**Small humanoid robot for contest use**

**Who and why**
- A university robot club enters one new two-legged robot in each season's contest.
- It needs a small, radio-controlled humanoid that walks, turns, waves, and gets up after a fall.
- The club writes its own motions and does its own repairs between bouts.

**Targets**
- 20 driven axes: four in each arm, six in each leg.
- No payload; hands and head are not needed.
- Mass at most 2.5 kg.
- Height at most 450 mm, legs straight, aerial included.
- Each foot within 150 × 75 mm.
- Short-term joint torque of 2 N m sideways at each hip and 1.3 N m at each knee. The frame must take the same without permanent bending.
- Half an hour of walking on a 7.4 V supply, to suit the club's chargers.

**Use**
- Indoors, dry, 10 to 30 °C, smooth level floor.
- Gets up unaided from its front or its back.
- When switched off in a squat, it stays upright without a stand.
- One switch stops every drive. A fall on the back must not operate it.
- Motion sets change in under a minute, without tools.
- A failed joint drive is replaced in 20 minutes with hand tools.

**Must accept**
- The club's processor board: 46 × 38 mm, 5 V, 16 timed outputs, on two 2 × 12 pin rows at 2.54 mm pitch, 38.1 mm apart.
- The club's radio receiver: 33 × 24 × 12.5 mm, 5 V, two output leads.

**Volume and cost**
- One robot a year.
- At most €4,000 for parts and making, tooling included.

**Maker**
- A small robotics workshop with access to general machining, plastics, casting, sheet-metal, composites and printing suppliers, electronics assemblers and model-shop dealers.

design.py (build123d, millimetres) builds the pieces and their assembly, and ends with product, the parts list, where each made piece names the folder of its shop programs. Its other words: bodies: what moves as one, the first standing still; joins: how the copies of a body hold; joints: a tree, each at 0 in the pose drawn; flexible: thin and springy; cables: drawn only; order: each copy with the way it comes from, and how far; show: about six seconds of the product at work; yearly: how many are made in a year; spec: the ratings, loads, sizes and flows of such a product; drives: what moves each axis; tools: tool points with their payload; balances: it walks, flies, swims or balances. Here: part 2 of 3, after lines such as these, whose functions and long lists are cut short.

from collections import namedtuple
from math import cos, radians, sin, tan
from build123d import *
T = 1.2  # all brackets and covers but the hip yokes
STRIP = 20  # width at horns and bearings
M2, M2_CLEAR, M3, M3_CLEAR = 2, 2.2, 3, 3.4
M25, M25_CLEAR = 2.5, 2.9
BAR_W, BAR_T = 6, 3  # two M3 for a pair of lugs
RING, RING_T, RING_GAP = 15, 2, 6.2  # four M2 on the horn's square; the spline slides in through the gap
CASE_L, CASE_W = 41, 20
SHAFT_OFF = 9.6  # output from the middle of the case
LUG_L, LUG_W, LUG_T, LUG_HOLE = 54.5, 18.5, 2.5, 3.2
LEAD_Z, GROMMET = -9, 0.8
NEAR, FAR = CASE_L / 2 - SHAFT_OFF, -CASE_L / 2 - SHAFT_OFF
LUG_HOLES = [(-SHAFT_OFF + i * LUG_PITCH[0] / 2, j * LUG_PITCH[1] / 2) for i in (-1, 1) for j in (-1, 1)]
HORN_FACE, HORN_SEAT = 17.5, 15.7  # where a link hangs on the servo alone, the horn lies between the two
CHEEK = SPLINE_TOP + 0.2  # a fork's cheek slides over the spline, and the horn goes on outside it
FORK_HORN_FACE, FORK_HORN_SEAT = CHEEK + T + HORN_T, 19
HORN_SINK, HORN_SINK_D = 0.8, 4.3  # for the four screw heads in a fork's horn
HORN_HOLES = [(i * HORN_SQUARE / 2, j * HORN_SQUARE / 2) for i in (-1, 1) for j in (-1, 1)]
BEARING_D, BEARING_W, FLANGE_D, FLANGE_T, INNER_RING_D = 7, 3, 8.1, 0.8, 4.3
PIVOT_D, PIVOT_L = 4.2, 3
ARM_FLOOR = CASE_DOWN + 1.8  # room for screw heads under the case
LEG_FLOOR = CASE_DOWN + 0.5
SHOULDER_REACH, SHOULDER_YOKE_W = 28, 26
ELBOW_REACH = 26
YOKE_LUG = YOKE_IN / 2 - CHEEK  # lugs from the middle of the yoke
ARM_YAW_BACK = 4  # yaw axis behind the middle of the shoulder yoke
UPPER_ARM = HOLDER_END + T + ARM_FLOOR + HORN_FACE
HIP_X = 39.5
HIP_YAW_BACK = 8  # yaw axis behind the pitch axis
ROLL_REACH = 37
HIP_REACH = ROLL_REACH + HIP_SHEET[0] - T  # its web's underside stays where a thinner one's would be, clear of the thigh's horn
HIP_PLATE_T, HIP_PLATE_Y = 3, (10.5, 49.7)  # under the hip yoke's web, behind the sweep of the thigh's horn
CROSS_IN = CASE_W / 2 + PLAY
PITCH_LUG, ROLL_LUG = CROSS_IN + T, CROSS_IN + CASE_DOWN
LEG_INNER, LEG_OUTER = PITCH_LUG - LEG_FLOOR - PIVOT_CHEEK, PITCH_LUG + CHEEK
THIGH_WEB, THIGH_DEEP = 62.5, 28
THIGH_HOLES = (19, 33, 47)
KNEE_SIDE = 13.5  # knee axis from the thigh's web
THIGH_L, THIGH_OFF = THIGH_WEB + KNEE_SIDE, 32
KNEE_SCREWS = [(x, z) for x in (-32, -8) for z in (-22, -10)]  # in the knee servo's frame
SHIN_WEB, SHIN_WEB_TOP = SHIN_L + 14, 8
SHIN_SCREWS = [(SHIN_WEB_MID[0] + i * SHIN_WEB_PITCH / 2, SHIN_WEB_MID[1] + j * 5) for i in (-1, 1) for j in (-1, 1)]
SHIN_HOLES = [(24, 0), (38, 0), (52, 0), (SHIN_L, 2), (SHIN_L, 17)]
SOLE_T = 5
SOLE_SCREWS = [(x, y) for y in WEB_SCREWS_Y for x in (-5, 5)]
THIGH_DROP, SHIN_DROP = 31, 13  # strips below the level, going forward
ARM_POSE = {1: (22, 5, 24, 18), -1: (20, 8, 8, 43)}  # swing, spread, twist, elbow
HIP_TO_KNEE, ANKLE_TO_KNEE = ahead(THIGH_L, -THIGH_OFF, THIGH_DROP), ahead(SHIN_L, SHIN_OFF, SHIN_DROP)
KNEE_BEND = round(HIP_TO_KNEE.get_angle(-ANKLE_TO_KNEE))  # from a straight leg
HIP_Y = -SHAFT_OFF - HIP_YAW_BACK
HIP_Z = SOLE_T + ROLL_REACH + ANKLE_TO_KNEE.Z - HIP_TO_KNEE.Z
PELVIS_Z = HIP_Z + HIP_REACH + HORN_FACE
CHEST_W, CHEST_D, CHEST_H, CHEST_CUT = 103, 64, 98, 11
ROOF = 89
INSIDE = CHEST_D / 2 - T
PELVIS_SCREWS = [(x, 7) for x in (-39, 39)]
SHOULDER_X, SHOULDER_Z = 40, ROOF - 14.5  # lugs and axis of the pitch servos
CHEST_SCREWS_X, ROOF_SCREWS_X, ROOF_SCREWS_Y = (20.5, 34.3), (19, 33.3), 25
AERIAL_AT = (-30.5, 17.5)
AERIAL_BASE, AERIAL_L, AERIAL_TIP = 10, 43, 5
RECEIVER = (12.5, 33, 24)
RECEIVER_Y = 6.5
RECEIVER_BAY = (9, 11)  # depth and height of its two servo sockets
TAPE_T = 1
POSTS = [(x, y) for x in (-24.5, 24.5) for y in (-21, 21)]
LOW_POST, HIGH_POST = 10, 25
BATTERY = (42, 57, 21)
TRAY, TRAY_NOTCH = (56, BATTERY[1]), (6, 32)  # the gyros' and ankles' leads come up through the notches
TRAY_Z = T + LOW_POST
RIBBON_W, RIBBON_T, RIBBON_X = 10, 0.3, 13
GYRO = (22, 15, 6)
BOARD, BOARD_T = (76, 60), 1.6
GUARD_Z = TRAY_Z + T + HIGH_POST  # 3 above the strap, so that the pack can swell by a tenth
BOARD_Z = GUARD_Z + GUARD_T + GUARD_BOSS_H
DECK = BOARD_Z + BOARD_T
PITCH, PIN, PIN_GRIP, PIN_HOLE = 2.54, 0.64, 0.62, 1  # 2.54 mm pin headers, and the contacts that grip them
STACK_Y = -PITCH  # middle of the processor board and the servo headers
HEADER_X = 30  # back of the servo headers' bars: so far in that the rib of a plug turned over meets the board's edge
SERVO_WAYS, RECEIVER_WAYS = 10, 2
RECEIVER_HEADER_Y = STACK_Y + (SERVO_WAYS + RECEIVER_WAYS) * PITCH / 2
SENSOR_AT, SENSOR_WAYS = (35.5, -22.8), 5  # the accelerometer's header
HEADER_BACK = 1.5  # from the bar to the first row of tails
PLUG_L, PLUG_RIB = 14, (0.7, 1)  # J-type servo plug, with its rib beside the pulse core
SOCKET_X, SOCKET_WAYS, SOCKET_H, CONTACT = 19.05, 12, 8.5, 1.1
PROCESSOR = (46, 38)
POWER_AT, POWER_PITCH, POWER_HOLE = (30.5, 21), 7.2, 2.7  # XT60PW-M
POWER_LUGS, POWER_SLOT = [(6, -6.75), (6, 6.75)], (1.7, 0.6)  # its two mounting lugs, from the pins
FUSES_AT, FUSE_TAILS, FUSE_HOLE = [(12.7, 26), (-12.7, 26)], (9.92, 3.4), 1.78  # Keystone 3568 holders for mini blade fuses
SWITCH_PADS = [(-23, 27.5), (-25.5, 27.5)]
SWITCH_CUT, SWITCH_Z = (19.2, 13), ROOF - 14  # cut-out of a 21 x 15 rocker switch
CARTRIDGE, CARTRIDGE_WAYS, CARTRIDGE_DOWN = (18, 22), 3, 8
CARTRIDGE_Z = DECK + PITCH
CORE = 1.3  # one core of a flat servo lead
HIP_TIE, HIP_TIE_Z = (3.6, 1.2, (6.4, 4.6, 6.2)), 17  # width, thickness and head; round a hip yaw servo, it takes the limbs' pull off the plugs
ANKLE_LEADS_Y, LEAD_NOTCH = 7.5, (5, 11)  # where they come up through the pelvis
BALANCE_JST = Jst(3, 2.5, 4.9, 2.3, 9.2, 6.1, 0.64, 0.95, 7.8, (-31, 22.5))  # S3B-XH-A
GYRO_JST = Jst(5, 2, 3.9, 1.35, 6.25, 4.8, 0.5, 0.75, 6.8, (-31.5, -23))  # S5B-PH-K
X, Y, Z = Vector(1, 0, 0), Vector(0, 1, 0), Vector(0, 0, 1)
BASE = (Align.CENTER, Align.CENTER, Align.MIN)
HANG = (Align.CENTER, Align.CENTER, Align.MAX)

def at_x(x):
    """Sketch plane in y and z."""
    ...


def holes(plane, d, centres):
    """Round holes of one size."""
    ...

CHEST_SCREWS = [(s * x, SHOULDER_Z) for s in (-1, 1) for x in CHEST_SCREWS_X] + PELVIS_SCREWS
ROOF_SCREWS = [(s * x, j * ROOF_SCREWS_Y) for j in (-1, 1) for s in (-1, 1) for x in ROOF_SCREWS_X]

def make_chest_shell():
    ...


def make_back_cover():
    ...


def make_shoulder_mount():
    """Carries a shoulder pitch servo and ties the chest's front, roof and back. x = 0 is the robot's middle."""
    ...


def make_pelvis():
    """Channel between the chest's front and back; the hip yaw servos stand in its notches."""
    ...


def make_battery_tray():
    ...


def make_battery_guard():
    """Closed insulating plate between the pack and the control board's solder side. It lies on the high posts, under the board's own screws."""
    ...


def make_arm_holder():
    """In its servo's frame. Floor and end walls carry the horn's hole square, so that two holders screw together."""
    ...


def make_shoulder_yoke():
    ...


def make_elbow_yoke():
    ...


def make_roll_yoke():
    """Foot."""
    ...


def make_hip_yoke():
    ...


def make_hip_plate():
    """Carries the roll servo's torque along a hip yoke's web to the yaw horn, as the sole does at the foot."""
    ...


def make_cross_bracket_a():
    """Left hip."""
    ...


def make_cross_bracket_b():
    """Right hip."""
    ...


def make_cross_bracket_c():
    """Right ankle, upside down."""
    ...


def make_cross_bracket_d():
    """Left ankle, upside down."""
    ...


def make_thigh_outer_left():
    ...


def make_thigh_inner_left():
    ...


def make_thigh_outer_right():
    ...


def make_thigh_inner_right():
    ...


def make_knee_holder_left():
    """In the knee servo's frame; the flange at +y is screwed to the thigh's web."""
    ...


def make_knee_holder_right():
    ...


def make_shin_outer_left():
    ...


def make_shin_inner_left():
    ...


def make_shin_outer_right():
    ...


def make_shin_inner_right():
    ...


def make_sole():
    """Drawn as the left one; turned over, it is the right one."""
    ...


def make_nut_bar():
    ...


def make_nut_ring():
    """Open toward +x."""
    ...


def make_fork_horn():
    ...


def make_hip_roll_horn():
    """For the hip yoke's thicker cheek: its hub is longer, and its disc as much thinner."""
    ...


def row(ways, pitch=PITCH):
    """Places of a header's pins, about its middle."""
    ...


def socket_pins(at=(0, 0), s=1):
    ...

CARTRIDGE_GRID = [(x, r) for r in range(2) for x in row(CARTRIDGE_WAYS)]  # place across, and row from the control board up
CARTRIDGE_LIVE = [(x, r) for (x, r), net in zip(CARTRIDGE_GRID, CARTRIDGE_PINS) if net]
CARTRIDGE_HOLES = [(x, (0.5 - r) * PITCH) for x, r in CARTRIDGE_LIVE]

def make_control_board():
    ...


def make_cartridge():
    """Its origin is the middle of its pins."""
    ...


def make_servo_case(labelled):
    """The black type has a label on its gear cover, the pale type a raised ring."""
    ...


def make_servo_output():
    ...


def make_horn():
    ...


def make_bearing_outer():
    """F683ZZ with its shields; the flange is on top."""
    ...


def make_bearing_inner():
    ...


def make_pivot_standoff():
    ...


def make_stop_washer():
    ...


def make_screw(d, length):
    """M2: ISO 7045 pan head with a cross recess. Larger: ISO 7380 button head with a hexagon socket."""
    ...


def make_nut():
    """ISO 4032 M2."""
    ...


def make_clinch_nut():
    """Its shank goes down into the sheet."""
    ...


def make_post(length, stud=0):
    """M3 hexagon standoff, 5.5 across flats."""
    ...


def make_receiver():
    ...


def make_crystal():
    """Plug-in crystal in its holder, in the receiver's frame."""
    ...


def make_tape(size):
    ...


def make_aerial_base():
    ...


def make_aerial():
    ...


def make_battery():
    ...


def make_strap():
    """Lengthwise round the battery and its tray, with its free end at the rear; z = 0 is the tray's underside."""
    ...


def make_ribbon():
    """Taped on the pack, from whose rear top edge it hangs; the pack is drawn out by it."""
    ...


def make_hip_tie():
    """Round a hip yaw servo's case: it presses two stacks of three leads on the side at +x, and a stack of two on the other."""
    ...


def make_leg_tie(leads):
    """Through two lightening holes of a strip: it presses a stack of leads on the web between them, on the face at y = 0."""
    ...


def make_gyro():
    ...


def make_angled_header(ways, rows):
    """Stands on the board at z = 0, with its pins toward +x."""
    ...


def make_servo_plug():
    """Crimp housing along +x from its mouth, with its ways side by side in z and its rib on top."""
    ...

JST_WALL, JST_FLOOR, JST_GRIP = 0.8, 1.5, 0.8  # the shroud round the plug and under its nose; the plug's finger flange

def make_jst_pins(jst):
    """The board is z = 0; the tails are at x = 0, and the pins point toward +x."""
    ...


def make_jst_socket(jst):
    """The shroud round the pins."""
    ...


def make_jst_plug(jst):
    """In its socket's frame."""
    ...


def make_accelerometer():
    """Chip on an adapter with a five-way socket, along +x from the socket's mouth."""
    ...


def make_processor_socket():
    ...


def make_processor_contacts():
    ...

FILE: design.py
def make_processor():
    """z = 0 is the top of the sockets that it plugs into."""
    with BuildPart() as board:
        with Locations((0, 0, PITCH)):
            Box(*PROCESSOR, BOARD_T, align=BASE)
        with Locations((-SOCKET_X, 0), (SOCKET_X, 0)):
            Box(2 * PITCH, SOCKET_WAYS * PITCH, PITCH, align=BASE)
            with Locations(*socket_pins()):
                Box(PIN, PIN, 6, align=HANG)
        with Locations((0, 0, PITCH + BOARD_T)):
            Box(20, 20, 2.7, align=BASE)  # processor
            with Locations((-8, -15.5)):
                Box(11, 4.5, 3.5, align=BASE)  # crystal
            with Locations((8, -15.5)):
                Box(8, 4.5, 6, align=BASE)  # serial socket, 2 mm pitch
    return board.part


def make_cartridge_socket():
    """Lies on the board at z = 0, with its mouth at y = 0."""
    with BuildPart() as socket:
        Box(CARTRIDGE_WAYS * PITCH, SOCKET_H, 2 * PITCH, align=(Align.CENTER, Align.MAX, Align.MIN))
        with Locations(*[(x, 0, (r + 0.5) * PITCH) for x, r in CARTRIDGE_LIVE]):
            Box(PIN_GRIP, 13, PIN_GRIP, mode=Mode.SUBTRACT)
        for x, r in CARTRIDGE_GRID:
            back, high = HEADER_BACK + r * PITCH, (r + 0.5) * PITCH + PIN / 2
            with Locations((x, -SOCKET_H - back, high)):
                Box(PIN, PIN, high + 3, align=HANG)
                Box(PIN, back, PIN, align=(Align.CENTER, Align.MIN, Align.MAX))
    return socket.part


def make_cartridge_header():
    """The bar of a straight pin header, under the cartridge."""
    with BuildPart() as bar:
        Box(CARTRIDGE_WAYS * PITCH, 2 * PITCH, PITCH, align=HANG)
        with GridLocations(PITCH, 2 * PITCH, CARTRIDGE_WAYS - 1, 2):
            Box(PITCH / 4, PITCH / 4, PITCH, rotation=(0, 0, 45), align=HANG, mode=Mode.SUBTRACT)  # where the strip snaps
        with GridLocations(PITCH, PITCH, CARTRIDGE_WAYS, 2):
            Box(PIN, PIN, PITCH, align=HANG, mode=Mode.SUBTRACT)
    return bar.part


def make_cartridge_pins():
    with BuildPart() as pins:
        with Locations(*[(x, y, 3) for x, y in CARTRIDGE_HOLES]):
            Box(PIN, PIN, 3 + PITCH + 6, align=HANG)
    return pins.part


XT60, XT60_KEY, XT60_WALL = (15.5, 8.4), 2.4, 0.8  # section, and its two cut corners
XT60_BACK, XT60_MOUTH, XT60_NOSE, XT60_PLUG = 1.85, 16.35, 7.8, 8  # from the tails; the plug's length inside and outside the mouth
XT60_PIN = 3.5


def xt60_section(x, inset=0):
    with BuildSketch(at_x(x)) as section:
        with Locations((0, XT60[1] / 2)):
            Rectangle(XT60[0] - 2 * inset, XT60[1] - 2 * inset)
        chamfer(section.vertices().group_by(Axis.X)[-1], XT60_KEY - inset / 2)
    return section.sketch


def make_battery_socket():
    """XT60PW-M, standing on the board at z = 0 with its tails at x = 0."""
    with BuildPart() as socket:
        extrude(xt60_section(XT60_MOUTH), amount=-XT60_MOUTH - XT60_BACK)
        extrude(xt60_section(XT60_MOUTH, XT60_WALL), amount=-XT60_NOSE - 0.2, mode=Mode.SUBTRACT)
        extrude(holes(at_x(XT60_MOUTH - 1), XT60_PIN, [(y, XT60[1] / 2) for y in row(2, POWER_PITCH)]), amount=-XT60_NOSE)
        with GridLocations(0, POWER_PITCH, 1, 2):
            Cylinder(POWER_HOLE / 2 - 0.1, 3, align=HANG)
        with Locations(*[(x, y, XT60[1] / 2) for x, y in POWER_LUGS]):
            Box(1.2, 0.4, XT60[1] / 2 + 3, align=HANG)
    return socket.part


def make_battery_plug():
    """XT60, in its socket's frame."""
    with BuildPart() as plug:
        extrude(xt60_section(XT60_MOUTH), amount=XT60_PLUG)
        extrude(xt60_section(XT60_MOUTH, XT60_WALL + 0.1), amount=-XT60_NOSE)
        extrude(holes(at_x(XT60_MOUTH), XT60_PIN - 0.02, [(y, XT60[1] / 2) for y in row(2, POWER_PITCH)]), amount=-XT60_NOSE, mode=Mode.SUBTRACT)
    return plug.part


FUSE_HOLDER, FUSE_BODY = (16, 6.7, 7.4), (10.9, 3.8, 8.8)
BLADE, BLADE_PITCH = (2.8, 0.8, 7.3), 8.1  # ISO 8820-3 mini blade


def make_fuse_holder():
    with BuildPart() as holder:
        Box(*FUSE_HOLDER, align=BASE)
        with GridLocations(*FUSE_TAILS, 2, 2):
            Box(1.5, 0.4, 3, align=HANG)
        with GridLocations(BLADE_PITCH, 0, 2, 1):
            Box(BLADE[0] + 0.4, BLADE[1] - 0.02, FUSE_HOLDER[2], align=BASE, mode=Mode.SUBTRACT)
    return holder.part


def make_fuse():
    """z = 0 is the top of its holder."""
    with BuildPart() as fuse:
        Box(*FUSE_BODY, align=BASE)
        with Locations((0, 0, FUSE_BODY[2] - 2)):
            with GridLocations(0, FUSE_BODY[1], 1, 2):
                Box(FUSE_BODY[0], 1, FUSE_BODY[2], align=HANG, mode=Mode.SUBTRACT)  # leaves the rim that it is pulled by
        with GridLocations(BLADE_PITCH, 0, 2, 1):
            Box(*BLADE, align=HANG)
    return fuse.part


SWITCH_RIM, SWITCH_DEPTH, SWITCH_TILT = (21, 15, 2), 12.5, 10
SWITCH_GUARD = (1.5, 6)  # side barriers stand above the rocker, so that a fall on the back doesn't switch off
SWITCH_TABS, SWITCH_TAB = (0, 7), (0.8, 4.8, 7.5)


def make_switch_housing():
    """The panel's face is z = 0."""
    long, wide = SWITCH_CUT
    with BuildPart() as housing:
        Box(*SWITCH_RIM, align=BASE)
        fillet(housing.edges().filter_by(Axis.Z), 1)
        chamfer(housing.faces().sort_by(Axis.Z)[-1].edges(), 0.5)
        with GridLocations(0, SWITCH_RIM[1] - SWITCH_GUARD[0], 1, 2):
            Box(SWITCH_RIM[0] - 2, *SWITCH_GUARD, align=BASE)
        fillet(housing.edges().filter_by(Axis.Y).group_by(Axis.Z)[-1], 3)
        Box(long - 0.3, wide - 0.3, SWITCH_DEPTH, align=HANG)
        with BuildSketch(Plane.XZ):  # snap wedges
            end = long / 2 - 0.2
            Polygon((end, -0.8), (end + 0.75, -2.9), (end, -SWITCH_DEPTH * 0.65), align=None)
            mirror(about=Plane.YZ)
        extrude(amount=wide * 0.22, both=True)
        with Locations((0, 0, -4.6)):
            Box(long - 2.3, wide - 1.7, SWITCH_RIM[0], align=BASE, mode=Mode.SUBTRACT)
        with Locations((0, 0, SWITCH_RIM[2] / 2)):
            Cylinder(0.65, wide - 0.8, rotation=(90, 0, 0), mode=Mode.SUBTRACT)
        with Locations(*[(x, 0, -SWITCH_DEPTH) for x in SWITCH_TABS]):
            Box(*SWITCH_TAB, align=HANG)
            with Locations((0, 0, -SWITCH_TAB[2] * 0.6)):
                Cylinder(SWITCH_TAB[1] / 7, 2, rotation=(0, 90, 0), mode=Mode.SUBTRACT)
    return housing.part


def make_switch_rocker():
    """Drawn off, in its housing's frame."""
    r, top, slope = SWITCH_CUT[0] / 2 - 1.3, SWITCH_RIM[2] / 2 + 0.3, tan(radians(SWITCH_TILT))
    with BuildPart() as rocker:
        with BuildSketch(Plane.XZ):
            with Locations(Pos(0, SWITCH_RIM[2] / 2) * Rot(0, 0, SWITCH_TILT)):
                Circle(r)
                Polygon((0, top), (-r, top + r * slope), (-r, -2), (r, -2), (r, top + r * slope), align=None, mode=Mode.INTERSECT)
        extrude(amount=SWITCH_CUT[1] / 2 - 1, both=True)
        with Locations((0, 0, SWITCH_RIM[2] / 2)):
            Cylinder(0.6, SWITCH_CUT[1] - 0.9, rotation=(90, 0, 0))
    return rocker.part


# ---------------------------------------------------------------- the links' frames in the squat

SIDES = {1: "left", -1: "right"}
TORSO = Pos(0, 0, PELVIS_Z)
OVER = Rot(0, 180, 0)


def frame(origin, x, z):
    return Location(Plane(origin, x_dir=x, z_dir=z))


def point(place, *at):
    return (place * Pos(*at)).position


def way(place, direction=Z):
    return point(place, *direction) - place.position


def link_frames(s):
    """The ten links of one side, each after the link that carries it."""
    swing, spread, twist, bend = ARM_POSE[s]
    shoulder = TORSO * Pos(s * (SHOULDER_X + HORN_FACE), -SHAFT_OFF, SHOULDER_Z) * Rot(-swing, 0, 0)
    upper = shoulder * Pos(s * SHOULDER_REACH, 0, 0) * Rot(0, -s * spread, 0)
    elbow = upper * Pos(0, ARM_YAW_BACK, -UPPER_ARM) * Rot(0, 0, s * twist)
    hip = Pos(s * HIP_X, HIP_Y, HIP_Z)
    ankle = hip * Pos(HIP_TO_KNEE - ANKLE_TO_KNEE)
    links = {"shoulder": shoulder, "upper arm": upper, "elbow": elbow, "forearm": elbow * Pos(0, 0, -ELBOW_REACH) * Rot(0, s * bend, 0),
             "hip yoke": hip, "hip unit": hip, "thigh": hip * Rot(THIGH_DROP, 0, 0), "shin": ankle * Rot(SHIN_DROP, 0, 0), "ankle unit": ankle, "foot": ankle}
    return {f"{SIDES[s]} {link}": place for link, place in links.items()}


FRAMES = {"torso": TORSO, **link_frames(1), **link_frames(-1)}


# ---------------------------------------------------------------- where every copy goes, on which link, and in what order

PLACES, BODIES = {}, {link: [] for link in [*FRAMES, "rocker"]}
JOINS, JOINTS, DRIVES, SERVOS, HORNS = [], [], [], {}, {}
RATINGS = {"Black servo": {"rated": 0.7, "peak": 2.0, "speed": 375}, "Pale servo": {"rated": 0.45, "peak": 1.3, "speed": 460},
           "Hip roll servo": {"rated": 0.67, "peak": 2.0, "speed": 375}}
OPEN_FIRST = {  # on both sides: in the squat, arm and leg lie against each other, and the ankle against the hip
    "shoulder pitch": {"shoulder roll": 30}, "elbow": {"shoulder roll": 45},
    "hip yaw": {"shoulder roll": 70, "hip roll": 25}, "hip roll": {"shoulder roll": 120, "hip roll": 25, "hip pitch": 45, "knee": -85},
    "hip pitch": {"shoulder roll": 45, "knee": -85}, "ankle pitch": {"knee": -85},
}


def put(piece, link, places, comes=None, travel=12):
    """Places copies on a link and gives the step that fits them. They come along their own z unless told otherwise; a list is a path, from their place outward."""
    places = places if isinstance(places, list) else [places]
    first = len(PLACES.setdefault(piece, []))
    PLACES[piece] += places
    names = [f"{piece}-{first + k + 1}" for k in range(len(places))]
    BODIES[link] += names
    if isinstance(comes, list):
        return {"put": names, "path": comes}
    return {"put": names, "from": way(places[0]) if comes is None else comes, "travel": travel}


def join(step, other, how):
    JOINS.extend([name, other["put"][0], how] for name in step["put"])
    return step


def tied(piece, link, place, *others):
    step = put(piece, link, place)
    for other in others:
        join(step, other, "tie")
    return {"put": step["put"], "in_place": "tied"}


def unit(first, second):
    """Two parts of one bought unit go in together."""
    return {**first, "put": first["put"] + second["put"]}


def group(name, steps, comes, travel):
    return [{"group": name, "steps": steps}, {"put": ["@" + name], "from": comes, "travel": travel}]


def screws(size, link, place, centres, z=0):
    return put(f"Screw {size}", link, [place * Pos(x, y, z) for x, y in centres], travel=8)


def bolted(size, link, places, grip):
    """Places are those of the nuts; the screws come through from the far side."""
    return [put(f"Screw {size}", link, [place * Pos(0, 0, -grip) * OVER for place in places], travel=8), put("Nut", link, places, travel=5)]


def nut_plate(piece, joint):
    """Black on the black arms and shoulder mounts, plain elsewhere."""
    return f"Black {piece}" if any(word in joint for word in ("shoulder", "arm", "elbow")) else piece.capitalize()


def clinch_nuts(sheet, places):
    """Places are on the sheet's inner face, pointing away from it."""
    return join(put("Clinch nut", "torso", places, travel=5), sheet, "press")


def nut_bars(joint, link, bracket, place):
    """Bonded behind the two lips on which a servo's lugs lie; they go in between the lips."""
    return [join(put(nut_plate("nut bar", joint), link, place * Pos(x, 0, -T - BAR_T), [way(place, X) * inward, way(place) * 10]), bracket, "glue")
            for (x, _), inward in zip(LUG_HOLES[::2], (8, -8))]


def servo(kind, joint, holds, turns, place, axis, limits, comes):
    """A servo whose case is screwed to one link and whose output turns another; both make a joint and its drive."""
    across = way(FRAMES[turns], Y if abs(way(FRAMES[turns], X).dot(way(place))) > 0.5 else X)
    SERVOS[joint], HORNS[joint] = (holds, place), (turns, frame(place.position, across, way(place)))
    step = unit(put(f"{kind} case", holds, place, comes, 45), put(f"{kind} output", *HORNS[joint]))
    (parent, child), name = sorted((holds, turns), key=list(FRAMES).index), joint.split(" ", 1)[1]
    JOINTS.append({"name": joint, "type": "hinge", "on": parent, "moves": child, "at": place.position, "axis": axis, "range": limits})
    if name in OPEN_FIRST:
        JOINTS[-1]["after"] = {f"{side} {other}": angle for side in SIDES.values() for other, angle in OPEN_FIRST[name].items() if f"{side} {other}" != joint}
    DRIVES.append({"joint": joint, "by": step["put"], **RATINGS[kind]})
    return [step, screws("M3x8", holds, place, LUG_HOLES, LUG_T)]


def horn_screws(joint):
    """Through the bracket into the horn behind it, and through the bracket's 8 mm hole into the spline."""
    return [screws("M2x5", *HORNS[joint], HORN_HOLES, HORN_FACE + T), screws("M3x6", *HORNS[joint], [(0, 0)], HORN_SEAT)]


def pivot(place, floor):
    """Frame of the rear pivot, on the inside of a holder's floor and pointing away from the servo."""
    return place * Pos(0, 0, -floor) * OVER


def standoff(link, holder, place):
    post = join(put("Pivot standoff", link, place, -way(place), 5), holder, "press")
    return [post, join(put("Stop washer", link, place * Pos(0, 0, T), travel=5), post, "press")]


def fork_bearing(joint, cheek, floor):
    """Bonded into its cheek on the bench; its inner ring then slides onto the end of the standoff."""
    (holds, place), (turns, _) = SERVOS[joint], HORNS[joint]
    seat = pivot(place, floor) * Pos(0, 0, PIVOT_L)
    return unit(join(put("Bearing outer ring", turns, seat, travel=6), cheek, "glue"), put("Bearing inner ring", holds, seat))


def fork_ring(joint, cheek, opens):
    """Bonded inside the other cheek on the bench, with its gap toward the side that the servo comes from."""
    turns, horn_at = HORNS[joint]
    place = frame(horn_at.position, opens, way(horn_at)) * Pos(0, 0, CHEEK - RING_T)
    return join(put(nut_plate("nut ring", joint), turns, place, -way(place), 5), cheek, "glue")


def close_fork(joint, floor):
    """Horn and nut ring clamp one cheek between them, and a screw clamps the bearing's inner ring to the standoff."""
    (holds, place), (turns, horn_at) = SERVOS[joint], HORNS[joint]
    horn = "Hip roll horn" if "hip roll" in joint else "Fork horn"
    return [put(horn, turns, horn_at), screws("M2x8", turns, horn_at, HORN_HOLES, FORK_HORN_FACE - HORN_SINK),
            screws("M3x8", turns, horn_at, [(0, 0)], FORK_HORN_SEAT), screws("M3x6", holds, pivot(place, floor), [(0, 0)], PIVOT_L + BEARING_W)]


def fork(piece, place, joint, floor, opens, comes):
    """The steps that make a U-shaped yoke ready for its servo."""
    yoke = put(piece, HORNS[joint][0], place, comes)
    return [yoke, fork_ring(joint, yoke, opens), fork_bearing(joint, yoke, floor)]


def fit_arm(s):
    side, (swing, spread, twist, bend) = SIDES[s], ARM_POSE[s]
    shoulder, upper, elbow, fore = (f"{side} {link}" for link in ("shoulder", "upper arm", "elbow", "forearm"))
    pitch, roll, yaw, hinge = (f"{side} {joint}" for joint in ("shoulder pitch", "shoulder roll", "arm yaw", "elbow"))
    roll_at, hinge_at = (FRAMES[link] * frame((0, -YOKE_LUG, 0), Z, -Y) for link in (upper, fore))
    yaw_at = FRAMES[upper] * frame((0, ARM_YAW_BACK, HORN_FACE - UPPER_ARM), -Y, -Z)
    down = way(FRAMES[elbow], -Z)

    forearm = [holder := put("Arm holder", fore, hinge_at), *standoff(fore, holder, pivot(hinge_at, ARM_FLOOR)), *nut_bars(hinge, fore, holder, hinge_at),
               *servo("Black servo", hinge, fore, elbow, hinge_at, way(FRAMES[elbow], s * Y), [-90 - bend, 90 - bend], way(hinge_at, Y))]
    arm = [holder := put("Arm holder", upper, roll_at), *standoff(upper, holder, pivot(roll_at, ARM_FLOOR)),
           join(put("Black nut ring", upper, yaw_at * Pos(0, 0, -ARM_FLOOR - 2 * T - RING_T), -way(yaw_at), 5), holder, "glue"), *nut_bars(roll, upper, holder, roll_at),
           yaw_holder := put("Arm holder", upper, yaw_at), screws("M2x5", upper, yaw_at, HORN_HOLES, -ARM_FLOOR), *nut_bars(yaw, upper, yaw_holder, yaw_at),
           *servo("Black servo", roll, upper, shoulder, roll_at, way(FRAMES[shoulder], -s * Y), [-10 - spread, 170 - spread], way(roll_at, Y)),
           *servo("Black servo", yaw, upper, elbow, yaw_at, way(FRAMES[upper], s * Z), [-90 - twist, 90 - twist], way(yaw_at, Y)),
           put("Horn", *HORNS[yaw]), *group(elbow, fork("Elbow yoke", FRAMES[elbow] * Rot(180, 0, 0), hinge, ARM_FLOOR, down, down), down, 12), *horn_screws(yaw),
           *group(fore, forearm, down, 50), *close_fork(hinge, ARM_FLOOR)]
    yoke = fork("Shoulder yoke", FRAMES[shoulder] * frame((0, 0, 0), s * Z, s * X), roll, ARM_FLOOR, s * X, s * X)
    return [put("Horn", *HORNS[pitch]), *group(shoulder, yoke, s * X, 12), *horn_screws(pitch), *group(f"{side} arm", arm, s * X, 80), *close_fork(roll, ARM_FLOOR)]


ROLL_FLOOR = ROLL_LUG + CROSS_IN


def cross_unit(s, name, letter, pitch_kind, roll_kind, place, pitch_link, roll_link, pitch_range, roll_range):
    """Two servos in one bracket. Both come in from the outer side, where the roll servo ends up; the pitch servo then slides forward under its lips."""
    link, pitch, roll = (f"{SIDES[s]} {name} {word}" for word in ("unit", "pitch", "roll"))
    outward = way(place, X).dot(s * X) * X
    pitch_at, roll_at = place * frame(outward * PITCH_LUG, Z, outward), place * frame((0, ROLL_LUG, 0), Z, Y)
    return [bracket := put(f"Cross bracket {letter}", link, place),
            *standoff(link, bracket, pivot(pitch_at, LEG_FLOOR)), *standoff(link, bracket, pivot(roll_at, ROLL_FLOOR)),
            *nut_bars(pitch, link, bracket, pitch_at), *nut_bars(roll, link, bracket, roll_at),
            *servo(pitch_kind, pitch, link, pitch_link, pitch_at, X, pitch_range, [Y * (CASE_W + 1), s * X * 45]),
            *servo(roll_kind, roll, link, roll_link, roll_at, -s * Y, roll_range, s * X)]


def hip_yoke(s):
    """The hip plate lies under the web, on the two rear horn screws and two of its own."""
    side, hip = SIDES[s], FRAMES[f"{SIDES[s]} hip yoke"]
    link, horn_at = HORNS[f"{side} hip yaw"]
    front, rear = ([hip * Pos(x, HIP_YAW_BACK + y, ROLL_REACH - T) * OVER for x, y in HORN_HOLES[k::2]] for k in (0, 1))
    yoke = [*fork("Hip yoke", hip, f"{side} hip roll", ROLL_FLOOR, -Z, -Z), put("Hip plate", link, hip * Pos(0, 0, ROLL_REACH - T - HIP_PLATE_T), -Z),
            screws("M2x5", link, hip, SOLE_SCREWS[2:], HIP_REACH)]
    return [put("Horn", link, horn_at), *group(link, yoke, -Z, 12), put("Screw M2x5", link, front, travel=8),
            put("Screw M2x8", link, [place * Pos(0, 0, HIP_PLATE_T) for place in rear], travel=8), screws("M3x6", link, horn_at, [(0, 0)], HORN_SEAT)]


def fit_leg(s):
    side = SIDES[s]
    yoke, thigh, shin, foot = (f"{side} {link}" for link in ("hip yoke", "thigh", "shin", "foot"))
    hip_pitch, knee, ankle_pitch, ankle_roll = (f"{side} {joint}" for joint in ("hip pitch", "knee", "ankle pitch", "ankle roll"))
    hip, ankle = FRAMES[yoke], FRAMES[foot]
    knee_at = FRAMES[thigh] * frame((s * PITCH_LUG, -THIGH_L, -THIGH_OFF), -Z, s * X)
    web_in = knee_at * frame((0, s * (KNEE_SIDE + 2 * T), 0), X, s * Y)
    knee_bolts = [web_in * Pos(x, -s * z) for x, z in KNEE_SCREWS]
    shin_bolts = [FRAMES[shin] * frame((s * x, 2 * T - SHIN_WEB, z), X, Y) for x, z in SHIN_SCREWS]
    to_hip, to_knee, to_ankle = way(FRAMES[thigh], Z), way(FRAMES[shin], Z), way(FRAMES[shin], Y)

    hip_unit = cross_unit(s, "hip", "A" if s > 0 else "B", "Pale servo", "Hip roll servo", hip, thigh, yoke, [-85, 80], [-20, 80])
    ankle_unit = cross_unit(s, "ankle", "D" if s > 0 else "C", "Black servo", "Black servo", ankle * OVER, shin, foot, [-7, 113], [-30, 30])
    knee_servo = servo("Pale servo", knee, thigh, shin, knee_at, X, [-KNEE_BEND, 140 - KNEE_BEND], -way(web_in))
    upper = [holder := put(f"Knee holder {side}", thigh, knee_at), *standoff(thigh, holder, pivot(knee_at, LEG_FLOOR)),
             outer := put(f"Thigh outer {side}", thigh, FRAMES[thigh], way(web_in)), inner := put(f"Thigh inner {side}", thigh, FRAMES[thigh], way(web_in)),
             *bolted("M2x6", thigh, knee_bolts, 3 * T), *nut_bars(knee, thigh, holder, knee_at), *knee_servo,
             fork_ring(hip_pitch, outer, to_hip), fork_bearing(hip_pitch, inner, LEG_FLOOR)]
    ties = [tied("Leg tie", thigh, LEG_TIES[thigh], inner), tied("Knee tie", thigh, KNEE_TIES[s], outer)]
    lower = [inner := put(f"Shin inner {side}", shin, FRAMES[shin]), outer := put(f"Shin outer {side}", shin, FRAMES[shin], -to_ankle), *bolted("M2x4", shin, shin_bolts, 2 * T),
             fork_ring(ankle_pitch, outer, to_ankle), fork_ring(knee, outer, to_knee), fork_bearing(ankle_pitch, inner, LEG_FLOOR), fork_bearing(knee, inner, LEG_FLOOR)]
    ties += [tied("Leg tie", shin, LEG_TIES[shin], inner)]
    foot_yoke, *foot_pivots = fork("Roll yoke", ankle * OVER, ankle_roll, ROLL_FLOOR, Z, Z)
    leg = [put("Sole", foot, ankle * Pos(0, 0, -ROLL_REACH - SOLE_T / 2) * Rot(0, 90 - 90 * s, 0), Z),
           foot_yoke, screws("M2x6", foot, ankle, SOLE_SCREWS, T - ROLL_REACH), *foot_pivots,
           *group(f"{side} ankle unit", ankle_unit, Z, 40), *close_fork(ankle_roll, ROLL_FLOOR),
           *group(shin, lower, -to_ankle, 100), *close_fork(ankle_pitch, LEG_FLOOR),
           *group(thigh, upper, to_knee, 50), *close_fork(knee, LEG_FLOOR),
           *group(f"{side} hip unit", hip_unit, to_hip, 60), *close_fork(hip_pitch, LEG_FLOOR), *ties]
    return [*hip_yoke(s), *group(f"{side} leg", leg, -Z, 40), *close_fork(f"{side} hip roll", ROLL_FLOOR)]


BOARD_TOP = TORSO * Pos(0, 0, DECK)
EDGES = {s: BOARD_TOP * Pos(s * HEADER_X, STACK_Y, 0) * Rot(0, 0, 90 - 90 * s) for s in SIDES}  # the servo headers, facing the open sides
GYROS = [TORSO * Pos(-9, 0, T), TORSO * Pos(13, 0, T) * Rot(0, 0, 90)]
RECEIVER_AT = TORSO * Pos(0, RECEIVER_Y, ROOF + TAPE_T)
RECEIVER_PLUGS = [RECEIVER_AT * frame((x, RECEIVER[1] / 2 - RECEIVER_BAY[0], RECEIVER_BAY[1]), Y, Z) for x in row(2)]
POWER = BOARD_TOP * Pos(*POWER_AT)
SWITCH = TORSO * frame((0, CHEST_D / 2, SWITCH_Z), X, Y)
WAYS = {1: range(SERVO_WAYS), -1: range(SERVO_WAYS + RECEIVER_WAYS)}  # from the front: the servos, and on the right the receiver
HIP_TIES = {s: TORSO * Rot(0, 90 - 90 * s, 0) * Pos(HIP_X, 0, s * HIP_TIE_Z) for s in SIDES}
LEG_TIE_Y = {"thigh": sum(THIGH_HOLES[1:]) / 2, "shin": (SHIN_HOLES[1][0] + SHIN_HOLES[2][0]) / 2}
LEG_TIES = {f"{side} {link}": FRAMES[f"{side} {link}"] * frame((s * (LEG_INNER - T), -y, 0), -s * Y, Z) for s, side in SIDES.items() for link, y in LEG_TIE_Y.items()}
KNEE_TIES = {s: FRAMES[f"{side} thigh"] * frame((s * LEG_OUTER, -LEG_TIE_Y["thigh"], 0), -s * Y, Z) for s, side in SIDES.items()}


def way_y(k):
    return STACK_Y + row(SERVO_WAYS)[0] + k * PITCH


def plug_place(s, k):
    return BOARD_TOP * frame((s * (HEADER_X + PITCH), way_y(k), 1.5 * PITCH), s * X, Z)


def jst_place(jst):
    return BOARD_TOP * frame((*jst.at, 0), -X, Z)


def fit_torso():
    def inside_walls(s, centres):
        return [TORSO * frame((x, s * (INSIDE - T), z), X, -s * Y) for x, z in centres]

    steps = [pelvis := put("Pelvis", "torso", TORSO)]
    steps += [clinch_nuts(pelvis, inside_walls(j, PELVIS_SCREWS)) for j in (-1, 1)]
    ties = []
    for s, side in SIDES.items():
        joint, yaw_at = f"{side} hip yaw", TORSO * frame((s * HIP_X, -SHAFT_OFF, 0), -Y, -Z)
        yaw = servo("Pale servo", joint, "torso", f"{side} hip yoke", yaw_at, s * Z, [-45, 45], s * X)
        steps += [*nut_bars(joint, "torso", pelvis, yaw_at), *yaw]
        ties += [tied("Hip tie", "torso", HIP_TIES[s], yaw[0])]
    for place in GYROS:
        steps += [tape := join(put("Gyro tape", "torso", place), pelvis, "glue"), join(put("Gyro", "torso", place * Pos(0, 0, TAPE_T)), tape, "glue")]
    tray_at = TORSO * Pos(0, 0, TRAY_Z)
    cells = [tray := put("Battery tray", "torso", tray_at), battery := put("Battery", "torso", tray_at * Pos(0, 0, T)),
             join(put("Battery ribbon", "torso", tray_at * Pos(RIBBON_X, BATTERY[1] / 2, T + BATTERY[2])), battery, "glue"),
             tied("Battery strap", "torso", tray_at, tray, battery)]
    steps += [*ties, put("Low post", "torso", [TORSO * Pos(x, y, T) for x, y in POSTS]), screws("M3x5", "torso", TORSO * OVER, POSTS),
              *group("battery", cells, Z, 40), put("High post", "torso", [tray_at * Pos(x, y, T) for x, y in POSTS]),
              put("Battery guard", "torso", TORSO * Pos(0, 0, GUARD_Z))]

    board = put("Control board", "torso", TORSO * Pos(0, 0, BOARD_Z))

    def soldered(piece, place):
        return join(put(piece, "torso", place), board, "solder")

    headers = {s: soldered("Servo header", EDGES[s]) for s in SIDES}
    radio = soldered("Receiver header", BOARD_TOP * frame((-HEADER_X, RECEIVER_HEADER_Y, 0), -X, Z))
    sensor, power = soldered("Sensor header", BOARD_TOP * Pos(*SENSOR_AT)), soldered("Battery socket", POWER)
    balance, gyros = (unit(soldered(f"{name} pins", jst_place(jst)), put(f"{name} socket", "torso", jst_place(jst))) for name, jst in (("Balance", BALANCE_JST), ("Gyro", GYRO_JST)))
    socket_places = [BOARD_TOP * Pos(s * SOCKET_X, STACK_Y, 0) for s in SIDES]
    sockets = [unit(soldered("Processor contacts", place), put("Processor socket", "torso", place)) for place in socket_places]
    slot = soldered("Cartridge socket", BOARD_TOP * Pos(0, BOARD[1] / 2, 0))
    holders = [soldered("Fuse holder", BOARD_TOP * Pos(*at)) for at in FUSES_AT]
    steps += [*group("control board", [board, *headers.values(), radio, sensor, power, balance, gyros, *sockets, slot, *holders], Z, 20), screws("M3x10", "torso", BOARD_TOP, POSTS),
              join(join(put("Processor board", "torso", BOARD_TOP * Pos(0, STACK_Y, SOCKET_H)), sockets[0], "press"), sockets[1], "press")]

    chest = [shell := put("Chest shell", "torso", TORSO), put("Aerial base", "torso", TORSO * Pos(*AERIAL_AT, ROOF)),
             screws("M3x5", "torso", TORSO * Pos(*AERIAL_AT, ROOF - T) * OVER, [(0, 0)])]
    for s, side in SIDES.items():
        swing, pitch_at = ARM_POSE[s][0], TORSO * frame((s * SHOULDER_X, -SHAFT_OFF, SHOULDER_Z), -Y, s * X)
        mount = [bracket := put("Shoulder mount", "torso", TORSO * Pos(0, 0, SHOULDER_Z) * Rot(0, 0, 90 - 90 * s)),
                 *[clinch_nuts(bracket, inside_walls(j, [(s * x, SHOULDER_Z) for x in CHEST_SCREWS_X])) for j in (-1, 1)],
                 clinch_nuts(bracket, [TORSO * Pos(x, y, ROOF - 2 * T) * OVER for x, y in ROOF_SCREWS if s * x > 0]),
                 *nut_bars(f"{side} shoulder pitch", "torso", bracket, pitch_at),
                 *servo("Black servo", f"{side} shoulder pitch", "torso", f"{side} shoulder", pitch_at, -X, [-45 - swing, 135 - swing], -Z)]
        chest += group(f"{side} shoulder mount", mount, -Z, 30)
    front, back = TORSO * frame((0, -CHEST_D / 2, 0), X, -Y), TORSO * frame((0, CHEST_D / 2, 0), -X, Y)
    chest += [screws("M2.5x4", "torso", TORSO, ROOF_SCREWS, ROOF), screws("M2.5x4", "torso", front, CHEST_SCREWS[:4])]
    steps += [*group("chest", chest, Z, 100), screws("M2.5x4", "torso", front, PELVIS_SCREWS)]
    steps += [join(put("Fuse", "torso", BOARD_TOP * Pos(*at, FUSE_HOLDER[2]), [Z * (BLADE[2] + 0.5), Y * 20]), holder, "press") for at, holder in zip(FUSES_AT, holders)]

    cartridge_at = TORSO * frame((0, BOARD[1] / 2 + PITCH, CARTRIDGE_Z), X, Y)
    card, pins = put("Cartridge", "torso", cartridge_at), put("Cartridge pins", "torso", cartridge_at, -Y)
    cartridge = [card, unit(join(join(pins, card, "solder"), slot, "press"), put("Cartridge header", "torso", cartridge_at))]
    cover = put("Back cover", "torso", TORSO, Y)
    switch = unit(join(put("Switch housing", "torso", SWITCH, travel=25), cover, "snap"), put("Switch rocker", "rocker", SWITCH))
    JOINTS.append({"name": "power switch", "type": "hinge", "on": "torso", "moves": "rocker", "at": point(SWITCH, 0, 0, SWITCH_RIM[2] / 2),
                   "axis": way(SWITCH, Y), "range": [0, 2 * SWITCH_TILT], "holds_by": switch["put"]})
    steps += [cover, screws("M2.5x4", "torso", back, CHEST_SCREWS), switch, *group("cartridge", cartridge, Y, 12),
              tape := join(put("Receiver tape", "torso", RECEIVER_AT * Pos(0, 0, -TAPE_T)), shell, "glue"),
              receiver := join(put("Receiver", "torso", RECEIVER_AT), tape, "glue"), join(put("Crystal", "torso", RECEIVER_AT, -Y), receiver, "press"),
              put("Aerial", "torso", TORSO * Pos(*AERIAL_AT, ROOF + AERIAL_BASE))]

    steps += [join(put("Servo plug", "torso", socket, Y), receiver, "press") for socket in RECEIVER_PLUGS]
    steps += [join(put("Servo plug", "torso", plug_place(s, k), s * X), headers[s] if k < SERVO_WAYS else radio, "press") for s in SIDES for k in WAYS[s]]
    return steps + [join(put("Accelerometer", "torso", BOARD_TOP * Pos(*SENSOR_AT) * Pos(PITCH, 0, PITCH / 2), X), sensor, "press"),
                    join(put("Gyro plug", "torso", jst_place(GYRO_JST), -X), gyros, "press"),
                    join(put("Balance plug", "torso", jst_place(BALANCE_JST), -X), balance, "press"),
                    join(put("Battery plug", "torso", POWER, X), power, "press")]


ORDER = fit_torso() + fit_leg(1) + fit_leg(-1) + fit_arm(1) + fit_arm(-1)


# ---------------------------------------------------------------- leads

SERVO_CORES = ("black plastic", "red plastic", "white plastic")  # ground, supply, pulse
GYRO_CORES = ("black plastic", "red plastic", "yellow plastic", "white plastic", "blue plastic")  # ground, 5 V, reference, two outputs
BALANCE_CORES = ("black plastic", "blue plastic", "red plastic")
THIN_CORE, POWER_CORE, AERIAL_WIRE = 0.9, 3.4, 1  # the power cores are 14 AWG, in silicone
ELBOW_LOOPS = {1: [(82, -68, -28), (72, -108, -116), (72, -96, -156), (80, -40, -135)],
               -1: [(82, -74, -22), (72, -96, -76), (82, -84, -98), (82, -36, -96)]}
PLUG_TURN = 9  # the leads turn down so far behind their plugs, inboard of the shoulder yokes' sweep
KNEE_LOOP = [(60, -42, 2), (66, -24, 2), (66, -22, -20), (56, -6, -20)]  # slack for the hip's three axes, outboard of the hip unit
COIL_D, COIL_TURNS, COIL_ENDS = 8, 22, ((-27, -25, ROOF + 7), (-55, -18, ROOF + 7))
AERIAL_LOOP = 27


def on(link, *corners, s=1):
    """Corners of a lead's way, given on a link of the left side."""
    link = link if link == "torso" else f"{SIDES[s]} {link}"
    return [(link, point(FRAMES[link], s * x, y, z)) for x, y, z in corners]


def rounded(corners):
    """Rounds every corner as far as its neighbours allow. Gives link, point and direction along the way."""
    points = [at for _, at in corners]
    runs = [b - a for a, b in zip(points, points[1:])]
    room = [run.length / (1 if k in (0, len(runs) - 1) else 2) for k, run in enumerate(runs)]
    path = [(*corners[0], runs[0].normalized())]
    for k, (link, at) in enumerate(corners[1:-1]):
        leg = min(room[k], room[k + 1])
        for sign, run in ((-1, runs[k].normalized()), (1, runs[k + 1].normalized())):
            if all((at + run * sign * leg - other).length > near for other, near in ((path[-1][1], 1.5), (points[-1], 4.5))):
                path.append((link, at + run * sign * leg, run))
    return path + [(*corners[-1], runs[-1].normalized())]


def wire(finish, d, corners):
    return {"d": d, "finish": finish, "through": rounded(corners)}


def held(link, at, across):
    """A place where a flat lead is held with its cores side by side along a given direction."""
    return link, at, across

def through_tie(link, at, along, across, before=8, after=8, grip=HIP_TIE[0] / 2):
    """The straight stretch under a cable tie, and the corner at each end of it."""
    return [(link, at - along * before), held(link, at - along * grip, across), held(link, at + along * grip, across), (link, at + along * after)]


def flat_lead(corners, cores=SERVO_CORES, d=CORE, pitch=PITCH):
    """The cores lie side by side, and twist evenly from each place where they are held to the next. The last is the plug, where they fan out to its ways."""
    stops = [k for k, corner in enumerate(corners) if len(corner) == 3]
    path, sides = [], [corners[0][2]]
    for first, last in zip(stops, stops[1:]):
        span, turned, along = rounded([corner[:2] for corner in corners[first:last + 1]]), [sides.pop()], [0]
        for (_, a, before), (_, b, after) in zip(span, span[1:]):
            turn = before.cross(after)
            turned.append(turned[-1].rotate(Axis((0, 0, 0), turn), before.get_angle(after)) if turn.length > 0.001 else turned[-1])
            along.append(along[-1] + (b - a).length)
        twist = turned[-1].get_signed_angle(corners[last][2], span[-1][2])
        if last != stops[-1]:  # under a tie it may lie either way up
            twist = (twist + 90) % 180 - 90
        start = along[2] if len(span) > 4 else 0  # it leaves its servo or tie untwisted
        path[-1:] = span
        sides += [side.rotate(Axis((0, 0, 0), run), twist * max(0, v - start) / (along[-1] - start)) for side, (_, _, run), v in zip(turned, span, along)]
    sides = [side * d for side in sides[:-1]] + [sides[-1] * pitch]
    return [{"d": d, "finish": finish, "through": [(link, at + side * k, run) for (link, at, run), side in zip(path, sides)]}
            for finish, k in zip(cores, row(len(cores), 1))]


def into_plug(plug, straight):
    return [("torso", point(plug, PLUG_L + straight, 0, 0)), held("torso", point(plug, PLUG_L, 0, 0), way(plug))]


def into_jst(jst, straight):
    back = jst_place(jst) * Pos(JST_FLOOR + jst.plug + JST_GRIP, 0, jst.high / 2)
    return [("torso", point(back, straight, 0, 0)), held("torso", back.position, -Y)]


def servo_leads(s):
    """From each servo's grommet to its way of the header. They hang in loops that are long enough for the joints' whole travel, and pass under the hip tie."""
    def via(link, *corners):
        return on(link, *corners, s=s)

    def under_hip_tie(x, y, above):
        return through_tie("torso", point(TORSO, s * x, y, HIP_TIE_Z), Z, Y, before=HIP_TIE_Z + 6, after=above)

    def outside(k):
        """The leads of ways 2 to 7 lie in two stacks on the yaw servo's outer side."""
        column, layer = divmod(k - 2, 3)
        x, y = HIP_X + CASE_W / 2 + (layer + 0.5) * CORE, STACK_Y + (column - 0.5) * 3 * CORE
        return under_hip_tie(x, y, 7)

    def up_the_leg(layer):
        """Tied across shin and thigh, in a loop between the legs for the hip's travel, then up through the pelvis and out over the yaw servo."""
        off, x = (layer + 0.5) * CORE, LEG_INNER - T - 4 - 2 * layer
        shin, thigh = (through_tie(link, point(LEG_TIES[link], 0, -off, 0), way(FRAMES[link]), way(FRAMES[link], Y), 17, 15)
                       for link in (f"{SIDES[s]} shin", f"{SIDES[s]} thigh"))
        knee = [(x - 2, -66, -52), (x - 2, -88, -32), (x - 2, -66, -12 - 2 * layer)]
        loop = [(10 - 3 * layer, y + 4 * layer, z) for y, z in ((-60, -44), (-42, -44), (-38, -82), (-20, -82), (-22, -6))] + [(17 - 2 * layer, 2 * layer, -6 - 2 * layer)]
        top = [(HIP_X, ANKLE_LEADS_Y, HIP_TIE_Z + 14 + off), (behind_plugs, way_y(8 + layer), HIP_TIE_Z + 14)]
        return (via("ankle unit", (x - 2, 16 + 8 * layer, -turn), (x - 2, 6, -30)) + shin + via("thigh", *knee) + thigh + via("torso", *loop)
                + under_hip_tie(HIP_X - CASE_W / 2 - off, ANKLE_LEADS_Y, 14 + off) + via("torso", *top))

    def up_the_thigh():
        """Across under the thigh's web, beyond the hip unit's reach, then up the inside of the outer strip, where it is tied beside the hip unit's sweep."""
        link = f"{SIDES[s]} thigh"
        under_web = via("thigh", (leg_x, -THIGH_L, knee_z), (leg_x, 2 - THIGH_WEB, knee_z), (LEG_OUTER - 6, 5 - THIGH_WEB, knee_z + 4))
        return under_web + through_tie(link, point(KNEE_TIES[s], 0, -CORE / 2, 0), way(FRAMES[link]), way(FRAMES[link], Y), 26, 22, STRIP / 2)

    turn, behind_plugs = NEAR + 5.2, HEADER_X + PITCH + PLUG_L + PLUG_TURN  # where a lead turns inside its holder, and into its plug
    front, pitch_x = -SHAFT_OFF - turn, SHOULDER_X + LEAD_Z
    arm_y, yaw_y, yaw_z = -YOKE_LUG - LEAD_Z, ARM_YAW_BACK - turn, HORN_FACE - UPPER_ARM - LEAD_Z
    leg_x, leg_y, knee_z = PITCH_LUG + LEAD_Z, ROLL_LUG + LEAD_Z, -THIGH_OFF - turn
    routes = {
        "shoulder pitch": via("torso", (pitch_x, front, SHOULDER_Z), (pitch_x, front, DECK + 13), (49, -28, DECK + 14), (behind_plugs + 1, -28, DECK + 4)),
        "hip yaw": via("torso", (HIP_X, front, -LEAD_Z), (60, front, -LEAD_Z), (60, -15, 24)),
        "arm yaw": via("upper arm", (0, yaw_y, yaw_z), (-22, yaw_y, yaw_z)) + via("torso", (62, -64, -10), (64, -60, -44), (72, -24, -36), (57, -12, -20)) + outside(2),
        "elbow": via("forearm", (0, arm_y, turn), (-16, arm_y, turn)) + via("torso", *ELBOW_LOOPS[s], (79, 4, -70), (58, -5, -22)) + outside(3),
        "knee": up_the_thigh() + via("torso", *KNEE_LOOP) + outside(4),
        "shoulder roll": via("upper arm", (0, arm_y, turn), (-18, arm_y, turn), (-15, arm_y, -16)) + via("torso", (72, -6, 20), (74, -2, -30), (56, 2, -30)) + outside(5),
        "hip pitch": via("hip unit", (leg_x, 0, turn), (leg_x, 17, turn), (24, 17, turn)) + via("torso", (82, 16, -40), (80, 28, -16), (60, 14, -20)) + outside(6),
        "hip roll": via("hip unit", (0, leg_y, turn), (26, leg_y, turn)) + via("torso", (78, 44, -38), (62, 48, -14), (58, 18, -14)) + outside(7),
        "ankle pitch": via("ankle unit", (leg_x, 0, -turn), (leg_x, 16, -turn)) + up_the_leg(0),
        "ankle roll": via("ankle unit", (0, leg_y, -turn)) + up_the_leg(1),
    }
    leads = []
    for k, (joint, corners) in enumerate(routes.items()):
        link, place = SERVOS[f"{SIDES[s]} {joint}"]
        leads += flat_lead([held(link, point(place, NEAR + GROMMET, 0, LEAD_Z), way(place)), *corners, *into_plug(plug_place(s, k), PLUG_TURN)])
    return leads


def battery_leads():
    """They leave the pack's rear corners behind the posts, and turn back into their plugs: the power leads on the left, the balance lead on the right."""
    side, y, middle = BATTERY[0] / 2, BATTERY[1] / 2 - 2, TRAY_Z + T + BATTERY[2] / 2
    end, high, leads = POWER_AT[0] + XT60_MOUTH + XT60_PLUG, DECK + XT60[1] / 2, []
    for finish, j in (("red plastic", -1), ("black plastic", 1)):
        pin, z = POWER_AT[1] + j * POWER_PITCH / 2, middle - 4 + j * 2
        leads.append(wire(finish, POWER_CORE, on("torso", (side, y, z), (end + 12, y, z), (end + 12, pin, high), (end, pin, high))))
    corners = [held(*on("torso", (-side, y, middle))[0], Z), *on("torso", (-34, y, middle), (-50, y, middle))]
    return leads + flat_lead(corners + into_jst(BALANCE_JST, 9), BALANCE_CORES, pitch=BALANCE_JST.pitch)


def switch_leads():
    """They end in push-on sleeves, which pull off the tabs to free the back cover; the sleeves aren't drawn"""
    y, tab_z = CHEST_D / 2 - SWITCH_DEPTH - 0.6 * SWITCH_TAB[2], SWITCH_Z - SWITCH_TAB[1] / 2
    return [wire("red plastic", CORE, on("torso", (x, y, tab_z), (x, y, z), (pad[0], y, z), (*pad, z), (*pad, DECK)))
            for x, pad, z in zip(SWITCH_TABS, SWITCH_PADS, (DECK + 19, DECK + 16.5))]


def gyro_leads():
    """Four cores bridge from the second gyro to the first; five go on, up through the tray's notch."""
    z, x, y, high = TAPE_T + BOARD_T / 2, TRAY_NOTCH[0] / 2 - TRAY[0] / 2, -10, 31.5
    bridge = [wire(finish, THIN_CORE, [("torso", point(GYROS[1], v, GYRO[1] / 2, z)), ("torso", point(GYROS[0], GYRO[0] / 2, v, z))])
              for finish, v in zip(GYRO_CORES, row(4))]
    start = point(TORSO.inverse() * GYROS[0], -GYRO[0] / 2, -4, z + 0.5)
    corners = [held(*on("torso", start)[0], Y), *on("torso", (x, start.Y, start.Z), (x, y, 14), (x, y, high), (-36, y - 2, high), (-53, GYRO_JST.at[1], high))]
    return bridge + flat_lead(corners + into_jst(GYRO_JST, 12), GYRO_CORES, THIN_CORE, GYRO_JST.pitch)


def receiver_leads():
    """They arch over the roof, and go down the back and round its edge."""
    leads = []
    for k, socket in enumerate(RECEIVER_PLUGS):
        start, x, top, side = point(TORSO.inverse() * socket, PLUG_L, 0, 0), -31 + 7 * k, ROOF + 38 - 6 * k, 17 - 6 * k
        corners = on("torso", start + Y * 9, (x + 18, 44 - 6 * k, top - 2), (x, 47 - 4 * k, top), (x, 43, DECK + 23 - 8 * k), (-HEADER_X - PITCH - PLUG_L - side, 38 - 2 * k, DECK + 7))
        leads += flat_lead([held(*on("torso", start)[0], way(socket)), *corners, *into_plug(plug_place(-1, SERVO_WAYS + k), side)])
    return leads


def aerial_wire():
    """Its spare length is coiled on the roof; it ends in a loop at the whip's base."""
    (a, b), steps, z = (Vector(end) for end in COIL_ENDS), 4 * COIL_TURNS, ROOF + 3
    coil = [a + (b - a) * k / steps + Z.rotate(Axis((0, 0, 0), b - a), 135 + 90 * k) * COIL_D / 2 / cos(radians(45)) for k in range(steps + 1)]
    (x, y), low = AERIAL_AT, ROOF + 1
    loop = [(x + u, y - 4, low + v) for u, v in ((6.5, 0), (23, 0), (23, AERIAL_LOOP), (-4.5, AERIAL_LOOP), (-4.5, 4))]
    corners = on("torso", (-4, RECEIVER_Y - RECEIVER[1] / 2, z), (-4, -17, z), *coil, (-58, 2, z + 1), (-52, 30, z), (-25, 31, z), *loop, (x, y - 3, low + 4))
    return [wire("#b4b4b8 plastic", AERIAL_WIRE, corners)]


def every(piece, shape):
    return [place * shape for place in PLACES[piece]]


if __name__ == "__main__":
    pale_case, output = make_servo_case(labelled=False), make_servo_output()
    assembly = Compound(children=[
        *every("Chest shell", make_chest_shell()),  # Chest shell
        *every("Back cover", make_back_cover()),  # Back cover
        *every("Shoulder mount", make_shoulder_mount()),  # Shoulder mount
        *every("Pelvis", make_pelvis()),  # Pelvis
        *every("Battery tray", make_battery_tray()),  # Battery tray
        *every("Battery guard", make_battery_guard()),  # Battery guard
        *every("Shoulder yoke", make_shoulder_yoke()),  # Shoulder yoke
        *every("Elbow yoke", make_elbow_yoke()),  # Elbow yoke
        *every("Arm holder", make_arm_holder()),  # Arm holder
        *every("Roll yoke", make_roll_yoke()),  # Roll yoke
        *every("Hip yoke", make_hip_yoke()),  # Hip yoke
        *every("Hip plate", make_hip_plate()),  # Hip plate
        *every("Cross bracket A", make_cross_bracket_a()),  # Cross bracket A
        *every("Cross bracket B", make_cross_bracket_b()),  # Cross bracket B
        *every("Cross bracket C", make_cross_bracket_c()),  # Cross bracket C
        *every("Cross bracket D", make_cross_bracket_d()),  # Cross bracket D
        *every("Thigh outer left", make_thigh_outer_left()),  # Thigh outer left
        *every("Thigh inner left", make_thigh_inner_left()),  # Thigh inner left
        *every("Thigh outer right", make_thigh_outer_right()),  # Thigh outer right
        *every("Thigh inner right", make_thigh_inner_right()),  # Thigh inner right
        *every("Knee holder left", make_knee_holder_left()),  # Knee holder left
        *every("Knee holder right", make_knee_holder_right()),  # Knee holder right
        *every("Shin outer left", make_shin_outer_left()),  # Shin outer left
        *every("Shin inner left", make_shin_inner_left()),  # Shin inner left
        *every("Shin outer right", make_shin_outer_right()),  # Shin outer right
        *every("Shin inner right", make_shin_inner_right()),  # Shin inner right
        *every("Sole", make_sole()),  # Sole
        *every("Nut bar", make_nut_bar()),  # Nut bar
        *every("Black nut bar", make_nut_bar()),  # Black nut bar
        *every("Nut ring", make_nut_ring()),  # Nut ring
        *every("Black nut ring", make_nut_ring()),  # Black nut ring
        *every("Fork horn", make_fork_horn()),  # Fork horn
        *every("Hip roll horn", make_hip_roll_horn()),  # Hip roll horn
        *every("Control board", make_control_board()),  # Control board
        *every("Cartridge", make_cartridge()),  # Cartridge
        *every("Black servo case", make_servo_case(labelled=True)),  # Black servo case
        *every("Black servo output", output),  # Black servo output
        *every("Pale servo case", pale_case),  # Pale servo case
        *every("Pale servo output", output),  # Pale servo output
        *every("Hip roll servo case", pale_case),  # Hip roll servo case
        *every("Hip roll servo output", output),  # Hip roll servo output
        *every("Horn", make_horn()),  # Horn
        *every("Bearing outer ring", make_bearing_outer()),  # Bearing outer ring
        *every("Bearing inner ring", make_bearing_inner()),  # Bearing inner ring
        *every("Pivot standoff", make_pivot_standoff()),  # Pivot standoff
        *every("Stop washer", make_stop_washer()),  # Stop washer
        *every("Clinch nut", make_clinch_nut()),  # Clinch nut
        *every("Nut", make_nut()),  # Nut
        *every("Screw M2x4", make_screw(M2, 4)),  # Screw M2x4
        *every("Screw M2x5", make_screw(M2, 5)),  # Screw M2x5
        *every("Screw M2x6", make_screw(M2, 6)),  # Screw M2x6
        *every("Screw M2x8", make_screw(M2, 8)),  # Screw M2x8
        *every("Screw M2.5x4", make_screw(M25, 4)),  # Screw M2.5x4
        *every("Screw M3x5", make_screw(M3, 5)),  # Screw M3x5
        *every("Screw M3x6", make_screw(M3, 6)),  # Screw M3x6
        *every("Screw M3x8", make_screw(M3, 8)),  # Screw M3x8
        *every("Screw M3x10", make_screw(M3, 10)),  # Screw M3x10
        *every("Low post", make_post(LOW_POST)),  # Low post
        *every("High post", make_post(HIGH_POST, 6)),  # High post
        *every("Battery", make_battery()),  # Battery
        *every("Battery strap", make_strap()),  # Battery strap
        *every("Battery ribbon", make_ribbon()),  # Battery ribbon
        *every("Hip tie", make_hip_tie()),  # Hip tie
        *every("Leg tie", make_leg_tie(leads=2)),  # Leg tie
        *every("Knee tie", make_leg_tie(leads=1)),  # Knee tie
        *every("Gyro", make_gyro()),  # Gyro
        *every("Gyro tape", make_tape(GYRO)),  # Gyro tape
        *every("Accelerometer", make_accelerometer()),  # Accelerometer
        *every("Processor board", make_processor()),  # Processor board
        *every("Processor socket", make_processor_socket()),  # Processor socket
        *every("Processor contacts", make_processor_contacts()),  # Processor contacts
        *every("Servo header", make_angled_header(SERVO_WAYS, 3)),  # Servo header
        *every("Sensor header", make_angled_header(SENSOR_WAYS, 1)),  # Sensor header
        *every("Receiver header", make_angled_header(RECEIVER_WAYS, 3)),  # Receiver header
        *every("Servo plug", make_servo_plug()),  # Servo plug
        *every("Gyro socket", make_jst_socket(GYRO_JST)),  # Gyro socket
        *every("Gyro pins", make_jst_pins(GYRO_JST)),  # Gyro pins
        *every("Gyro plug", make_jst_plug(GYRO_JST)),  # Gyro plug
        *every("Balance socket", make_jst_socket(BALANCE_JST)),  # Balance socket
        *every("Balance pins", make_jst_pins(BALANCE_JST)),  # Balance pins
        *every("Balance plug", make_jst_plug(BALANCE_JST)),  # Balance plug
        *every("Cartridge socket", make_cartridge_socket()),  # Cartridge socket
        *every("Cartridge header", make_cartridge_header()),  # Cartridge header
        *every("Cartridge pins", make_cartridge_pins()),  # Cartridge pins
        *every("Battery socket", make_battery_socket()),  # Battery socket
        *every("Battery plug", make_battery_plug()),  # Battery plug
        *every("Fuse holder", make_fuse_holder()),  # Fuse holder
        *every("Fuse", make_fuse()),  # Fuse
        *every("Switch housing", make_switch_housing()),  # Switch housing
        *every("Switch rocker", make_switch_rocker()),  # Switch rocker
        *every("Receiver", make_receiver()),  # Receiver
        *every("Crystal", make_crystal()),  # Crystal
        *every("Receiver tape", make_tape(RECEIVER)),  # Receiver tape
        *every("Aerial base", make_aerial_base()),  # Aerial base
        *every("Aerial", make_aerial()),  # Aerial
    ])


def made(folder, finish, material="aluminium 5052-H32"):
    return {"folder": folder, "material": material, "finish": finish}


def bought(name, material, finish, grams, *threads):
    return {"bought": name, "material": material, "finish": finish, "grams": grams, **({"threads": list(threads)} if threads else {})}


def thread(d, start, end, at=(0, 0), male=False):
    return {"male": male, "d": d, "pitch": {M2: 0.4, M3: 0.5}[d], "from": [*at, start], "to": [*at, end]}


def arms(left, right=None):
    """Shoulder pitch, shoulder roll, arm yaw and elbow of each arm; the right one follows the left unless it is given."""
    return {f"{side} {joint}": angle for side, angles in zip(SIDES.values(), (left, right or left))
            for joint, angle in zip(("shoulder pitch", "shoulder roll", "arm yaw", "elbow"), angles)}


def legs(left, right, lean=0, tilt=0, turn=0):
    """Hip and knee angle of each leg. The legs lean and the torso tilts toward the left; the ankles keep the soles level."""
    return {f"{SIDES[s]} {joint}": angle for s, (hip, knee) in ((1, left), (-1, right)) for joint, angle in
            {"hip yaw": turn, "hip roll": s * (tilt - lean), "hip pitch": hip, "knee": knee, "ankle pitch": -hip - knee, "ankle roll": s * lean}.items()}


STAND = (28, -92)
